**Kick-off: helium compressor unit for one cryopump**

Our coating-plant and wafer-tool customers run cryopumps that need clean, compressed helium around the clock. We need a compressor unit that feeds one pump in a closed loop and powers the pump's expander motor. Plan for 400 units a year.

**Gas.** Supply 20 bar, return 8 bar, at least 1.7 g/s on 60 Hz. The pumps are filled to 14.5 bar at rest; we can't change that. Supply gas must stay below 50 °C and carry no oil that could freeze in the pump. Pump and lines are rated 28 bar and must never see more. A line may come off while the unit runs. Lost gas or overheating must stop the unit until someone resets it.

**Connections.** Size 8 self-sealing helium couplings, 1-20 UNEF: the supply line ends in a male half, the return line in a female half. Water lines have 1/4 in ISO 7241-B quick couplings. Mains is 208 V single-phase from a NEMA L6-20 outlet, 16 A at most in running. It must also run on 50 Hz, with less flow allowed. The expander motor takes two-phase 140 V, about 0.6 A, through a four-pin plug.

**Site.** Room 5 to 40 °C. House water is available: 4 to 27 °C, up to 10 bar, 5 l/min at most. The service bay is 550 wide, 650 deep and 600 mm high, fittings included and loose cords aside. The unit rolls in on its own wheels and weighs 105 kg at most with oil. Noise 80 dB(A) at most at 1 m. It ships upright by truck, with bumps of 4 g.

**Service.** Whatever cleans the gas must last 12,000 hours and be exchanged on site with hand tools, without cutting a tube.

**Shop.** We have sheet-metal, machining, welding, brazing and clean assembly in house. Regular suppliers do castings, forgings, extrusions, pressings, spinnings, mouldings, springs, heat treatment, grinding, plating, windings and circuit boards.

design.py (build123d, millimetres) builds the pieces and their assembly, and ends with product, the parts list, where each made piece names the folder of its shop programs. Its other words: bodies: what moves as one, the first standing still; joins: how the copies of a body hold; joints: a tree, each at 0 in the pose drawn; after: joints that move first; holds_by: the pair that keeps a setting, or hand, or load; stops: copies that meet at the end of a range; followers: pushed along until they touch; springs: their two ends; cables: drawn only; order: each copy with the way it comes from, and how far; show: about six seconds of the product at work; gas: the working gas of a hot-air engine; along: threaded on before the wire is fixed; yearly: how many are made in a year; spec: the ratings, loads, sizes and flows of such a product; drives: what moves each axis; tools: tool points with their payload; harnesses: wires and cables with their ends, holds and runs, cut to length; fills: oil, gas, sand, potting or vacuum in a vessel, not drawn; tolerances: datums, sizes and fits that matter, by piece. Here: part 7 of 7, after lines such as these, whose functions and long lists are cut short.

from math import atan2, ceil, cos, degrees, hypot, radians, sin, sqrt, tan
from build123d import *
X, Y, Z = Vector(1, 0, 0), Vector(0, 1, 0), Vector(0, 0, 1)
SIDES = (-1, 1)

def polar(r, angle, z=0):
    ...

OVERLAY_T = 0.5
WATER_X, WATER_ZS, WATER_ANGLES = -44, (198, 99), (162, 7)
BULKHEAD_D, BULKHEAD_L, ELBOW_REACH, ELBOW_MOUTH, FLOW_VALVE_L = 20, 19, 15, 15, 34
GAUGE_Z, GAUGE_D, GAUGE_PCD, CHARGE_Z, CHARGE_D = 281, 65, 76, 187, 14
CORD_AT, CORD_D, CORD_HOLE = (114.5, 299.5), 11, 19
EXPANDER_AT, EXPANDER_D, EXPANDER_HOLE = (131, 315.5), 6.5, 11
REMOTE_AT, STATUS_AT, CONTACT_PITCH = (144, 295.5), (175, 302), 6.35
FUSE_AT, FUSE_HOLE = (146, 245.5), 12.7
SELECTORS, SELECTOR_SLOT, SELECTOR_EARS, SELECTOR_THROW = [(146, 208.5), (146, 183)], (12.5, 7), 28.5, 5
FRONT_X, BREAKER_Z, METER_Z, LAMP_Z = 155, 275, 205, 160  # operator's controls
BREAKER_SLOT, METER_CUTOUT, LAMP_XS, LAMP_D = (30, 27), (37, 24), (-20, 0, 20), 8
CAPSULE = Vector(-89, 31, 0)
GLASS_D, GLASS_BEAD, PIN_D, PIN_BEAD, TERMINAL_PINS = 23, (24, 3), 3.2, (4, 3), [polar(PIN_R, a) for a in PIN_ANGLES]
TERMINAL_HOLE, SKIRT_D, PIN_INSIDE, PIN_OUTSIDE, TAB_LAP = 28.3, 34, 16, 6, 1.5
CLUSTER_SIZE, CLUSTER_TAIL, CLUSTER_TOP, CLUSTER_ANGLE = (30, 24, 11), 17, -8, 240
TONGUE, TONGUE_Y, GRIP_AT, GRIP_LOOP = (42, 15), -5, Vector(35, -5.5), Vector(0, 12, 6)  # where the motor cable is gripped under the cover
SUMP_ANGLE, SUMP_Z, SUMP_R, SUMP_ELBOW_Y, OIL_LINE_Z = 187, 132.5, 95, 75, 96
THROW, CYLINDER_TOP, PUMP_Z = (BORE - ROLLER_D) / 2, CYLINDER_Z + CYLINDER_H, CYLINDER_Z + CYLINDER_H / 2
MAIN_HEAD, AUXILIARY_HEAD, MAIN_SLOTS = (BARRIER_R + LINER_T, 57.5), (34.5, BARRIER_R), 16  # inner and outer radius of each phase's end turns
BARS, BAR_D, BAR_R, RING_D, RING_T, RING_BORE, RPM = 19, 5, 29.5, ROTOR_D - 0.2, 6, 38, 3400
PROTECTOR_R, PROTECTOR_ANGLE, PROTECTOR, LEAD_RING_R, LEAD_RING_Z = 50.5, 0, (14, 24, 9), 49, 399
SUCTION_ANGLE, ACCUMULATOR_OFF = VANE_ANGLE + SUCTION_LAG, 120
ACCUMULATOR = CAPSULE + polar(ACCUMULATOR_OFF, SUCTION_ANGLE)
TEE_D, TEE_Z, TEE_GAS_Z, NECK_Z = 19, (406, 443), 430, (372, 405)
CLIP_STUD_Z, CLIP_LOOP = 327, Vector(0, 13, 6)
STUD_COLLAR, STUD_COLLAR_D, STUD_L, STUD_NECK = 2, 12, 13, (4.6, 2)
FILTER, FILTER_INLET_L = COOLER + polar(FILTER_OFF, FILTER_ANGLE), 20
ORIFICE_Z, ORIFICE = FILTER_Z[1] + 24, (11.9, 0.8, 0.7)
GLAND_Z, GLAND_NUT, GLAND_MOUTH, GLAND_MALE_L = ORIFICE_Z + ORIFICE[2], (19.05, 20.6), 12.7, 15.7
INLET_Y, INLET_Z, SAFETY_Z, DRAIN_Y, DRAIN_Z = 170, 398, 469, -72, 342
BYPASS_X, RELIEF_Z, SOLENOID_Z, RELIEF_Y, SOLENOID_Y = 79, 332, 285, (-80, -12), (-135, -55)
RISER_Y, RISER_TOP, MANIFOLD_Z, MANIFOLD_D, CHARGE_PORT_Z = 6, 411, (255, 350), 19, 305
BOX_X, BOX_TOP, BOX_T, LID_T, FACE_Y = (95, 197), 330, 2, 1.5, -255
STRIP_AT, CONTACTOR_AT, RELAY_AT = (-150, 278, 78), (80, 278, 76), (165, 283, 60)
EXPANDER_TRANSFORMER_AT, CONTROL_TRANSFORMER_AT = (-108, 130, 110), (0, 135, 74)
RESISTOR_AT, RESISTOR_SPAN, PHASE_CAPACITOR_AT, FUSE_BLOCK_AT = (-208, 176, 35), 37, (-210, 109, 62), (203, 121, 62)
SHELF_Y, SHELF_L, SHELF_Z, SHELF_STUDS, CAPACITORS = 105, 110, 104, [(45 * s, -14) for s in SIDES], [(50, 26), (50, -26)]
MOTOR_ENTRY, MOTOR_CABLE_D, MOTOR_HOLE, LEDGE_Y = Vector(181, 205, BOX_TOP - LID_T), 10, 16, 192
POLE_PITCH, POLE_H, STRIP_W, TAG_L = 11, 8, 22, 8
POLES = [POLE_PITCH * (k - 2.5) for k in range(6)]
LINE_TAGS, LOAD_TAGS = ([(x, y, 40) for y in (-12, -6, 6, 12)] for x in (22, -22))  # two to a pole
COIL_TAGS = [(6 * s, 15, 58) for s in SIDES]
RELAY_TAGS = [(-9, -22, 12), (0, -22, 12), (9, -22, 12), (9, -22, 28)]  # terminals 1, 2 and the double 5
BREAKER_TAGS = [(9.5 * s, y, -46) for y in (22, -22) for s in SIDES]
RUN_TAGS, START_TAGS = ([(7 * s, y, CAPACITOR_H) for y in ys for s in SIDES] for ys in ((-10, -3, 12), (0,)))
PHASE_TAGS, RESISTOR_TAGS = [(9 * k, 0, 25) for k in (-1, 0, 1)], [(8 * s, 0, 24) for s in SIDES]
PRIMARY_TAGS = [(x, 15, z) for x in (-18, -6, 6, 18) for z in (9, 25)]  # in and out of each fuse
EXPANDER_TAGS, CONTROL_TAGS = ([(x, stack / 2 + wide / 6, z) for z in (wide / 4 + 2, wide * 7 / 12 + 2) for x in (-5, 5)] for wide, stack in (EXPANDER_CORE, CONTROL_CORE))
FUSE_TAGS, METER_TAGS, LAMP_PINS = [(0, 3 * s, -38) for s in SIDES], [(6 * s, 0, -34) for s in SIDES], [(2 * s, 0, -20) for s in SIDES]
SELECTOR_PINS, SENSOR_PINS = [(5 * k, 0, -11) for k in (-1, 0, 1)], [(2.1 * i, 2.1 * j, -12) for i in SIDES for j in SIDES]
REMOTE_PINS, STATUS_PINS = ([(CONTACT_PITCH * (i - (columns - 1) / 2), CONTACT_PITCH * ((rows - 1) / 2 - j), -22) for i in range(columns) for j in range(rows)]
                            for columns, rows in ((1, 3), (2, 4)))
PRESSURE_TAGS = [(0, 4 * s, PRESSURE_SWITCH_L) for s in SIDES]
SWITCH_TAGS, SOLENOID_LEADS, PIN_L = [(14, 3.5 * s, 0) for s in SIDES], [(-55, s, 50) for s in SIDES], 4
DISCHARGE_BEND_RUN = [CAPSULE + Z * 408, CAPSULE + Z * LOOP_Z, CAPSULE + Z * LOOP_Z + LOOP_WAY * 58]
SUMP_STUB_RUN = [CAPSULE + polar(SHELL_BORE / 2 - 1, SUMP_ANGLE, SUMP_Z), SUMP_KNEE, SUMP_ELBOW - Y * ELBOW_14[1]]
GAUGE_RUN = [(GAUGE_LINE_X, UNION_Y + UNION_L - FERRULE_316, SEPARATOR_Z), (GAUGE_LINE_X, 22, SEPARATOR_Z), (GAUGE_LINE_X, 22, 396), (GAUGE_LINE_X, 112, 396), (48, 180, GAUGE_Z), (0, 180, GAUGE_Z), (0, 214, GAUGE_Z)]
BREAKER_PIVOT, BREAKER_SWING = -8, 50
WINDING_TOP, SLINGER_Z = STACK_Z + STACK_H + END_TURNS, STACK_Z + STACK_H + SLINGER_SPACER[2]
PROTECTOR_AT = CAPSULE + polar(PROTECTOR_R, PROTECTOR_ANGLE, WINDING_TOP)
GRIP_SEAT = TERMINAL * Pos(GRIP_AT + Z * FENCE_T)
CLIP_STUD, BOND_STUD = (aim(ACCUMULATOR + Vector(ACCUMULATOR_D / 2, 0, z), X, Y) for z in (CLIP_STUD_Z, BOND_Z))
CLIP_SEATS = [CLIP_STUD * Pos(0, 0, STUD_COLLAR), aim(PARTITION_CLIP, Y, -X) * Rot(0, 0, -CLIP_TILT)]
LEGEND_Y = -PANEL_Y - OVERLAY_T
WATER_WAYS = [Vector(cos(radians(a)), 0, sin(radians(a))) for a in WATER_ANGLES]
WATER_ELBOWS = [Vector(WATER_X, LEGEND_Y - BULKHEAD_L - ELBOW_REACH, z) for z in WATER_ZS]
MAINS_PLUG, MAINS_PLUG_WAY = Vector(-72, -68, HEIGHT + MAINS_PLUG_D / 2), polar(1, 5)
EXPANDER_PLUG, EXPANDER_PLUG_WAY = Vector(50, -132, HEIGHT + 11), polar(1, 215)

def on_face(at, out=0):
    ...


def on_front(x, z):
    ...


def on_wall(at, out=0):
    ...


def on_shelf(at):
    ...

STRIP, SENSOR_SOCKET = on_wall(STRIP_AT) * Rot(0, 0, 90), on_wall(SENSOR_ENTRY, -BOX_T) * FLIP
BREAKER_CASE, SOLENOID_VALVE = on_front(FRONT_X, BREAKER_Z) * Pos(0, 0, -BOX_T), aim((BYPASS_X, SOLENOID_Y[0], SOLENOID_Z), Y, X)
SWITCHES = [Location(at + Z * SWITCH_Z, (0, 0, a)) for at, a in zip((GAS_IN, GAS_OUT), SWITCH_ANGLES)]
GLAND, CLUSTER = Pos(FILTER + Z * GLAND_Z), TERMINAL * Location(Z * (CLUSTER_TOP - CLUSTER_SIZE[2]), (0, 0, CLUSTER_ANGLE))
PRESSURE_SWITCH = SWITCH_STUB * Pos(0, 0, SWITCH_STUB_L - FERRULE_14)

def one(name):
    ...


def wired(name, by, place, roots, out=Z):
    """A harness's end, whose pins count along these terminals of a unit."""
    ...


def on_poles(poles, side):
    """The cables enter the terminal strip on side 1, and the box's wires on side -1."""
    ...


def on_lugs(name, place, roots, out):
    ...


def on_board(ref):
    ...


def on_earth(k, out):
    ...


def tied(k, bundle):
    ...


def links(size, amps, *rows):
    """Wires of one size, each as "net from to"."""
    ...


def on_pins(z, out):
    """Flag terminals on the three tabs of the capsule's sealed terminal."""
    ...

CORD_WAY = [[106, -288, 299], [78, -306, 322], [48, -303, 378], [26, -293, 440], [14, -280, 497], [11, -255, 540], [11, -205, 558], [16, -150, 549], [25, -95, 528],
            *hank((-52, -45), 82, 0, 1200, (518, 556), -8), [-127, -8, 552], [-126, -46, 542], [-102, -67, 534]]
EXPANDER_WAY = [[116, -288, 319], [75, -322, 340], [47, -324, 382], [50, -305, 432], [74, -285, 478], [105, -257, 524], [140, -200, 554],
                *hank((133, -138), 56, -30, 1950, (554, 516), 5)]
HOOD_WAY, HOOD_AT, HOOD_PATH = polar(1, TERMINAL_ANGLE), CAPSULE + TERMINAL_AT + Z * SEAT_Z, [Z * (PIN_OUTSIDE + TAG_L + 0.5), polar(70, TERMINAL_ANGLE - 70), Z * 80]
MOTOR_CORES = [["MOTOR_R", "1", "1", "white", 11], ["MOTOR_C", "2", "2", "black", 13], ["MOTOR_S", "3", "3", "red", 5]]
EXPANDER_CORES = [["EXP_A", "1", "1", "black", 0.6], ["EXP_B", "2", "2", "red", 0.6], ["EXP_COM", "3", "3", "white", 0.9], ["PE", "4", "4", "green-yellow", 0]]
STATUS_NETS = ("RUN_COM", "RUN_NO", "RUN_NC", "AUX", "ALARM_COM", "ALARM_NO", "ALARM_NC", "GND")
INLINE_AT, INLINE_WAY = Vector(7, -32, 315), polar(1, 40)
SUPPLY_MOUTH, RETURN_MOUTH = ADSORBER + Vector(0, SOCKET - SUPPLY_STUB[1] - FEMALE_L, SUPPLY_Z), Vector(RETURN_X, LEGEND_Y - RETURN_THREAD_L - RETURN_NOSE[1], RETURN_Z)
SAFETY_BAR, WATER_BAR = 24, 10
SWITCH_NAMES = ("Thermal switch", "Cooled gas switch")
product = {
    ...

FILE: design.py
    # Supplies: 208 V single-phase, 14 A (45 A at start), by the mains cord, terminal strip and breaker to the contactor and the control transformer.
    # 24 V DC, 0.8 A, rectified on the board from that transformer's 18 V. 140 V two-phase, 1 A, from the expander transformer, which the contactor switches.
    # Capsule motor: contactor, run capacitor, and the start capacitor until its relay opens; by the motor cable, with the protector in its common lead.
    # Expander motor: fuse and phase shifter, to which the 50 Hz setting adds 2 uF; by the expander cable. 198 V across its 340 ohm give 0.58 A, and 26 W in the resistor.
    # Contactor coil, solenoid, hour meter and run lamp: the board's run relay, called by the local setting or the remote contact.
    # Either thermal switch, or the pressure switch on the return line, drops that relay and latches the alarm until the breaker is switched off.
    "harnesses": [
        {"name": "Mains cord",
         "ends": {"plug": {"on": "Mains plug-1", "by": "mould", "at": MAINS_PLUG, "out": -MAINS_PLUG_WAY},
                  "jacket": {"by": "strip", "at": [CORD_AT[0], -214, 288], "along": [0, 0.77, -0.64]}, "line": on_poles(POLES[:2], 1), "earth": on_earth(1, -Y)},
         "holds": {"bush": {"by": "Cord bushing-1", "at": [CORD_AT[0], FACE_Y + 1, CORD_AT[1]], "along": Y}},
         "runs": [["jacket", 43, "bush", 2405, *CORD_WAY, "plug"], ["jacket", 63, "line"], ["jacket", 90, "earth"]],
         "cables": [{"kind": "3x4 black rubber mains cable", "d": CORD_D, "from": "plug", "to": "jacket",
                     "cores": [["L1", "1", "1", "black", 14], ["L2", "2", "2", "white", 14], ["PE", "3", "3", "green-yellow", 0]]}],
         "wires": [["L1", "jacket.1", "line.1", "4 mm2 black", 14], ["L2", "jacket.2", "line.2", "4 mm2 white", 14], ["PE", "jacket.3", "earth.1", "4 mm2 green-yellow"]]},
        {"name": "Expander cable",
         "ends": {"plug": {"on": "Expander plug-1", "by": "mould", "at": EXPANDER_PLUG, "out": -EXPANDER_PLUG_WAY},
                  "jacket": {"by": "strip", "at": [EXPANDER_AT[0] - 3, -215, 311], "along": [-0.2, 0.94, -0.28]}, "poles": on_poles(POLES[3:], 1), "earth": on_earth(2, -Z)},
         "holds": {"bush": {"by": "Expander bushing-1", "at": [EXPANDER_AT[0], FACE_Y + 1, EXPANDER_AT[1]], "along": Y}},
         "runs": [["jacket", 40, "bush", 2440, *EXPANDER_WAY, "plug"], ["jacket", 60, "poles"], ["jacket", 140, "earth"]],
         "cables": [{"kind": "4x0.75 white cable", "d": EXPANDER_D, "from": "plug", "to": "jacket", "cores": EXPANDER_CORES}],
         "wires": [[net, f"jacket.{k}", "earth.1" if net == "PE" else f"poles.{k}", f"0.75 mm2 {colour}", amps] for net, k, _, colour, amps in EXPANDER_CORES]},
        {"name": "Mains loom", "after": "Earth nut-5",
         "ends": {"strip": on_poles(POLES[:2], -1),
                  "breaker_in": wired("Breaker case", "spade 6.3", BREAKER_CASE, BREAKER_TAGS[:2], -Z),
                  "breaker_out": wired("Breaker case", "spade 6.3", BREAKER_CASE, BREAKER_TAGS[2:], -Z),
                  "line": wired("Contactor", "spade 6.3", on_wall(CONTACTOR_AT), LINE_TAGS),
                  "load": wired("Contactor", "spade 6.3", on_wall(CONTACTOR_AT), LOAD_TAGS),
                  "relay": wired("Start relay", "spade 6.3", on_wall(RELAY_AT), RELAY_TAGS[:3], -Y),
                  "run": wired("Run capacitor", "spade 6.3", on_shelf(CAPACITORS[0]), RUN_TAGS[:3]),
                  "start": wired("Start capacitor", "spade 6.3", on_shelf(CAPACITORS[1]), START_TAGS),
                  "fuses": wired("Fuse block", "spade 6.3", on_wall(FUSE_BLOCK_AT), PRIMARY_TAGS, Y),
                  "expander": wired("Expander coil", "spade 4.8", on_wall(EXPANDER_TRANSFORMER_AT), EXPANDER_TAGS[:2], Y),
                  "control": wired("Control coil", "spade 4.8", on_wall(CONTROL_TRANSFORMER_AT), CONTROL_TAGS[:2], Y)},
         "holds": {"t1": tied(1, 9), "t2": tied(2, 12), "t3": tied(3, 14)},
         "runs": [["strip", 64, "t1", 115, "t2", 105, "t3", 60, "relay"], ["t1", 55, "expander"], ["t2", 61, "control"], ["t2", 125, "load"], ["t2", 105, "start"],
                  ["t3", 66, "run"], ["t3", 115, "line"], ["t3", 125, "breaker_in"], ["t3", 115, "breaker_out"], ["t3", 120, "fuses"]],
         "wires": [*links("4 mm2 PTFE black", 14, "L1 strip.1 breaker_in.1", "L1_ON breaker_out.1 line.1", "MOTOR_C load.1 relay.3"),
                   *links("4 mm2 PTFE white", 14, "L2 strip.2 breaker_in.2", "L2_ON breaker_out.2 line.3", "MOTOR_R load.3 run.1"),
                   *links("4 mm2 PTFE red", 1, "MOTOR_R run.3 start.1", "START start.2 relay.1", "MOTOR_S relay.2 run.2"),
                   *links("4 mm2 PTFE black", 0.8, "L1_ON line.2 fuses.1", "MOTOR_C load.2 fuses.5"),
                   *links("4 mm2 PTFE white", 0.8, "L2_ON line.4 fuses.3", "MOTOR_R load.4 fuses.7"),
                   *links("0.75 mm2 black", 0.8, "CONTROL_L1 fuses.2 control.1", "EXPANDER_L1 fuses.6 expander.1"),
                   *links("0.75 mm2 white", 0.8, "CONTROL_L2 fuses.4 control.2", "EXPANDER_L2 fuses.8 expander.2")]},
        {"name": "Expander loom", "after": "Earth nut-5",
         "ends": {"strip": on_poles(POLES[3:], -1),
                  "supply": wired("Expander coil", "spade 4.8", on_wall(EXPANDER_TRANSFORMER_AT), EXPANDER_TAGS[2:], Y),
                  "fuse": on_lugs("Fuse holder", on_face(FUSE_AT, OVERLAY_T), FUSE_TAGS, -Z),
                  "resistor": on_lugs("Resistor element", on_wall(RESISTOR_AT), RESISTOR_TAGS, Z),
                  "capacitor": wired("Phase capacitor", "spade 4.8", on_wall(PHASE_CAPACITOR_AT), PHASE_TAGS),
                  "selector": wired("Selector body-1", "solder", on_face(SELECTORS[0], -BOX_T), SELECTOR_PINS[:2], -Z)},
         "holds": {"t4": tied(4, 7)},
         "runs": [["strip", 110, "t4", 130, "selector"], ["t4", 80, "supply"], ["t4", 115, "fuse"], ["t4", 95, "resistor"], ["t4", 150, "capacitor"]],
         "wires": [*links("AWG20 black", 0.9, "EXP_FEED supply.1 fuse.1", "EXP_A fuse.2 strip.1"),
                   *links("AWG20 PTFE red", 0.6, "EXP_A fuse.2 resistor.1", "SHIFT resistor.2 capacitor.1"),
                   *links("AWG20 red", 0.6, "EXP_B capacitor.2 selector.2", "SHIFT_50 capacitor.3 selector.1", "EXP_B selector.2 strip.2"),
                   *links("AWG20 white", 0.9, "EXP_COM supply.2 strip.3")]},
        {"name": "Board supply", "after": "Earth nut-5",
         "ends": {"board": on_board("J1"), "supply": wired("Control coil", "spade 4.8", on_wall(CONTROL_TRANSFORMER_AT), CONTROL_TAGS[2:], Y)},
         "runs": [{"via": ["supply", 85, "board"], "cover": "grey sleeve"}],
         "wires": links("AWG20 yellow", 1.4, "AC1 supply.1 board.1", "AC2 supply.2 board.2")},
        {"name": "Faceplate loom", "after": "Earth nut-5",
         "ends": {"board": on_board("J5"),
                  "status": wired("Status socket", "solder", on_face(STATUS_AT, OVERLAY_T), STATUS_PINS, -Z),
                  "remote": wired("Remote socket", "solder", on_face(REMOTE_AT, OVERLAY_T), REMOTE_PINS, -Z),
                  "selector": wired("Selector body-2", "solder", on_face(SELECTORS[1], -BOX_T), SELECTOR_PINS, -Z)},
         "holds": {"fork": {"at": [168, -170, 290], "along": Y}, "t9": tied(9, 4), "t10": tied(10, 4)},
         "runs": [{"via": ["board", 125, "fork"], "cover": "sleeve"}, ["fork", 65, "status"], ["fork", 70, "remote"], ["fork", 100, "t9", 42, "t10", 60, "selector"]],
         "wires": [*links("AWG22 blue", 0.5, *[f"{net} board.{k} status.{k}" for k, net in enumerate(STATUS_NETS, 1)]),
                   *links("AWG22 violet", 0.1, "AUX board.9 remote.1", "GND board.10 remote.3", "REMOTE remote.2 selector.1", "CALL board.11 selector.2", "+24V board.12 selector.3")]},
        {"name": "Front loom", "after": "Sensor socket-1",
         "ends": {"j2": on_board("J2"), "j3": on_board("J3"), "j4": on_board("J4"),
                  "coil": wired("Contactor", "spade 6.3", on_wall(CONTACTOR_AT), COIL_TAGS),
                  "sensors": wired("Sensor socket", "solder", SENSOR_SOCKET, SENSOR_PINS, -Z),
                  "meter": wired("Hour meter", "spade 6.3", on_front(FRONT_X, METER_Z), METER_TAGS, -Z),
                  **{f"lamp{k}": wired(f"Lamp-{k}", "solder", on_front(FRONT_X + x, LAMP_Z), LAMP_PINS, -Z) for k, x in enumerate(LAMP_XS, 1)}},
         "holds": {"t5": tied(5, 7.5), "t6": tied(6, 7.5), "t7": tied(7, 7.5), "t8": tied(8, 6.5), "fork": {"at": [135, 180, 165], "along": X}},
         "runs": [{"via": ["t5", 120, "t6", 80, "t7", 80, "t8", 85, "fork"], "cover": "grey sleeve"}, ["fork", 55, "meter"],
                  ["j4", 70, "t5"], ["j2", 95, "t5"], ["j3", 85, "t5"], *[{"via": via, "cover": "grey sleeve"} for via in (["t5", 95, "coil"], ["t7", 55, "sensors"])],
                  ["fork", 50, "lamp1"], ["fork", 55, "lamp2"], ["fork", 70, "lamp3"]],
         "wires": [*links("AWG22 red", 0.35, "RUN j2.1 coil.1", "RUN j3.3 sensors.3", "RUN j4.1 meter.1", "+24V j4.3 lamp1.1", "RUN j4.5 lamp2.1", "+24V j4.7 lamp3.1"),
                   *links("AWG22 black", 0.35, "GND j2.2 coil.2", "GND j3.4 sensors.4", "GND j4.2 meter.2", "GND j4.4 lamp1.2", "GND j4.6 lamp2.2"),
                   *links("AWG22 orange", 0.7, "+24V j3.1 sensors.1", "SAFE j3.2 sensors.2", "ALARM j4.8 lamp3.2")]},
        # These leads reach their plug onto the pins with the capsule's lid held 120 high, and then lie down in a ring over the end turns.
        {"name": "Winding leads", "after": "@pump",
         "ends": {**{end: {"on": on, "by": "weld", "at": CAPSULE + polar(sum(head) / 2, angle, WINDING_TOP - 1), "out": Z, "row": polar(1, angle - 90), "pitch": 5}
                     for end, on, head, angle in (("main", "Stator winding-1", MAIN_HEAD, -30), ("auxiliary", "Auxiliary winding-1", AUXILIARY_HEAD, -20))},
                  "protector": wired("Motor protector", "weld", Location(PROTECTOR_AT, (0, 0, PROTECTOR_ANGLE)), [(0, 5 * s, PROTECTOR[2] + 3) for s in SIDES]),
                  "pins": wired("Cluster plug", "lead", CLUSTER, [(CLUSTER_TAIL, at.Y, CLUSTER_SIZE[2] / 2) for at in TERMINAL_PINS], X)},
         "holds": {"fork": {"at": CAPSULE + polar(LEAD_RING_R, 60, LEAD_RING_Z), "along": polar(1, 150)}},
         "runs": [["main", 85, "fork"], ["auxiliary", 70, "fork"], ["protector", 60, "fork"],
                  {"via": ["fork", 136, *[CAPSULE + polar(LEAD_RING_R, a, LEAD_RING_Z) for a in range(90, 181, 30)], "pins"], "cover": "white braid"}],
         "wires": [["MOTOR_R", "main.1", "pins.1", "AWG14 PTFE white", 11], ["MOTOR_S", "auxiliary.1", "pins.3", "AWG14 PTFE red", 5],
                   ["WINDING_C", "main.2", "protector.1", "AWG14 PTFE black", 11], ["WINDING_C", "auxiliary.2", "protector.1", "AWG14 PTFE black", 5],
                   ["MOTOR_C", "protector.2", "pins.2", "AWG14 PTFE black", 13]]},
        {"name": "Motor cable", "after": "Cooled gas switch-1",
         "ends": {"motor": {**on_pins(PIN_OUTSIDE + TAG_L / 2, HOOD_WAY), "mm2": 6},  # yellow flags, for 4 to 6 mm2
                  "jacket": {"by": "strip", "at": MOTOR_ENTRY - Z * 45, "along": -Z},
                  "common": wired("Start relay", "spade 6.3", on_wall(RELAY_AT), RELAY_TAGS[3:], -Y),
                  "run": wired("Run capacitor", "spade 6.3", on_shelf(CAPACITORS[0]), RUN_TAGS[4:])},
         "holds": {**{f"clip{k}": {"by": f"Cable clip-{k}", "at": (seat * Pos(CLIP_LOOP)).position, "along": seat.x_axis.direction} for k, seat in enumerate(CLIP_SEATS, 1)},
                   "grip": {"by": "Cable grip-1", "at": (GRIP_SEAT * Pos(GRIP_LOOP)).position, "along": HOOD_WAY},
                   "bush": {"by": "Motor bushing-1", "at": MOTOR_ENTRY - Z, "along": Z}},
         "runs": [["motor", 32, "grip", 312, (GRIP_SEAT * Pos(GRIP_LOOP + X * 18)).position, [-62, -70, 408], [-33, -59, 380], [13, -18, 345], [28, 46, 335], "clip1", 71, "clip2",
                   144, [118, 178, 354], [155, 202, 364], "bush", 44, "jacket"],
                  ["jacket", 104, "common"], ["jacket", 110, "run"]],
         "cables": [{"kind": "3x4 black rubber cable", "d": MOTOR_CABLE_D, "from": "motor", "to": "jacket", "cores": MOTOR_CORES}],
         "wires": [["MOTOR_C", "jacket.2", "common.1", "4 mm2 black", 13], ["MOTOR_R", "jacket.1", "run.1", "4 mm2 white", 11], ["MOTOR_S", "jacket.3", "run.2", "4 mm2 red", 5]]},
        {"name": "Capsule earth", "after": "Cooled gas switch-1",
         "ends": {"box": on_earth(3, Z), "capsule": {"on": "Strap stud-6", "by": "ring M6", "at": BOND_STUD.position + X * STUD_COLLAR, "out": Y, "row": X}},
         "runs": [["box", 110, "capsule"]],
         "wires": [["PE", "box.1", "capsule.1", "4 mm2 green-yellow"]]},
        {"name": "Sensor loom", "after": "Cooled gas switch-1",
         "ends": {"box": {"on": "Sensor socket-1", "by": "Mini-Fit 2x2", "at": (SENSOR_SOCKET * Pos(0, 0, 10)).position, "out": -X, "row": Y},
                  "valve": {"by": "Mini-Fit 2", "at": INLINE_AT, "out": INLINE_WAY, "mates": "Solenoid lead.plug"},
                  "pressure": wired("Pressure switch", "spade 6.3", PRESSURE_SWITCH, PRESSURE_TAGS),
                  **{f"switch{k}": wired(name, "spade 4.8", place, SWITCH_TAGS, X) for k, name, place in zip((1, 2), SWITCH_NAMES, SWITCHES)}},
         "holds": {"gauge": {"tie": "Gauge tube-1", "at": [30, GAUGE_RUN[-2][1], GAUGE_Z + 5.2], "along": X}, "charge": {"tie": "Charge tube-1", "at": [BYPASS_X - 5.3, 85, CHARGE_PORT_Z], "along": Y},
                   "gas": {"tie": "Cooled gas tube-1", "at": [-22, INLET_Y, INLET_Z - 7.2], "along": X}, "fork": {"at": [-97, 175, 418], "along": [-0.9, -0.3, 0.3]}},
         "runs": [{"via": ["box", 80, "gauge", 140, "gas", 86, "fork"], "cover": "sleeve"}, {"via": ["gauge", 132, "charge", 135, [36, 20, 300], "valve"], "cover": "sleeve"},
                  ["fork", 85, "switch1"], ["fork", 45, "switch2"], {"via": ["gauge", 58, "pressure"], "cover": "sleeve"}],
         "wires": [*links("AWG20 silicone orange", 0.7, "+24V box.1 switch1.1", "LOOP switch1.2 switch2.1", "COOL switch2.2 pressure.1", "SAFE pressure.2 box.2"),
                   *links("AWG20 black", 0.35, "RUN box.3 valve.1", "GND box.4 valve.2")]},
        {"name": "Solenoid lead", "after": "Cooled gas switch-1",
         "ends": {"coil": wired("Solenoid coil", "lead", SOLENOID_VALVE, SOLENOID_LEADS, -X),
                  "plug": {"by": "Mini-Fit 2", "at": INLINE_AT, "out": -INLINE_WAY, "mates": "Sensor loom.valve"}},
         "runs": [{"via": ["coil", 75, "plug"], "cover": "sleeve"}],
         "wires": links("AWG20 black", 0.35, "RUN coil.1 plug.1", "GND coil.2 plug.2")},
    ],

    "show": [
        {"move": {"frequency selector": SELECTOR_THROW, "remote selector": SELECTOR_THROW}, "seconds": 0.4},
        {"move": {"frequency selector": 0, "remote selector": 0}, "seconds": 0.4},  # 60 Hz, local start
        {"move": {"breaker": BREAKER_SWING}, "seconds": 0.6},
        {"move": {"crank": 1440, "roller": -1260}, "seconds": 4.6, "steady": True},
    ],
    "tolerances": {"together": [["Cylinder", "Upper bearing"], ["Cylinder", "Lower bearing"]]},
    "spec": {
        "grams": 90800, "volts": 208, "watts": 2600, "rpm": RPM, "bar": SAFETY_BAR, "range_c": [5, 40], "hot": {"Phase resistor-1": 90},
        "mates": [["Female coupling-1", "1-20 UNEF", SUPPLY_MOUTH, -Y], ["Return coupling-1", "1-20 UNEF", RETURN_MOUTH, -Y],
                  *[[f"Water bulkhead-{k}", "3/8 NPT", [WATER_X, LEGEND_Y - BULKHEAD_L, z], -Y] for k, z in enumerate(WATER_ZS, 1)],
                  ["Charge valve-1", "1/4 SAE flare"], ["Mains plug-1", "NEMA L6-20"]],
        "wetted": [one(name) for name in (
            "Return boss", "Surge head-1", "Surge head-2", "Return riser", "Return manifold", "Return link", "Suction tube", "Suction tee", "Accumulator shell",
            "Standpipe", "Cylinder", "Capsule shell", "Capsule top", "Capsule bottom", "Discharge tube", "Gas coil", "Cooled gas tube", "Separator inlet head",
            "Vessel shell-2", "Separator outlet head", "Separator outlet tube", "Adsorber feed tube", "Adsorber bottom head", "Vessel shell-1", "Adsorber top head")],
        "meets": ["helium", "oil"],
        "loads": [{"in": one(name), "bar": SAFETY_BAR} for name in ("Capsule shell", "Accumulator shell", "Vessel shell-1", "Vessel shell-2", "Surge head-1")]
                 + [{"in": "Cooler shell-1", "bar": WATER_BAR}, {"joint": "crank", "newton_metres": 14}],
        "flows": [
            {"of": "helium", "bar": 8, "in": RETURN_MOUTH + Y * 3, "out": CAPSULE + polar(40, SUCTION_ANGLE, PUMP_Z), "bore": 6},
            {"of": "helium", "bar": 20, "in": DISCHARGE_BEND_RUN[0] + Z * 3, "out": SUPPLY_MOUTH + Y * 3, "bore": 6},
            {"of": "oil", "bar": 20, "in": SUMP_STUB_RUN[0] + polar(6, SUMP_ANGLE), "out": FILTER + Z * (ORIFICE_Z - 3), "bore": 3},
            {"of": "oil", "bar": 8, "in": FILTER + Z * (GLAND_Z + 3), "out": ACCUMULATOR + Z * NECK_Z[0], "bore": 3},
            {"of": "water", "bar": WATER_BAR, "in": WATER_ELBOWS[0] + WATER_WAYS[0] * (FLOW_VALVE_L + 45), "out": WATER_ELBOWS[1] + WATER_WAYS[1] * 45, "bore": 6},
        ],
    },
}
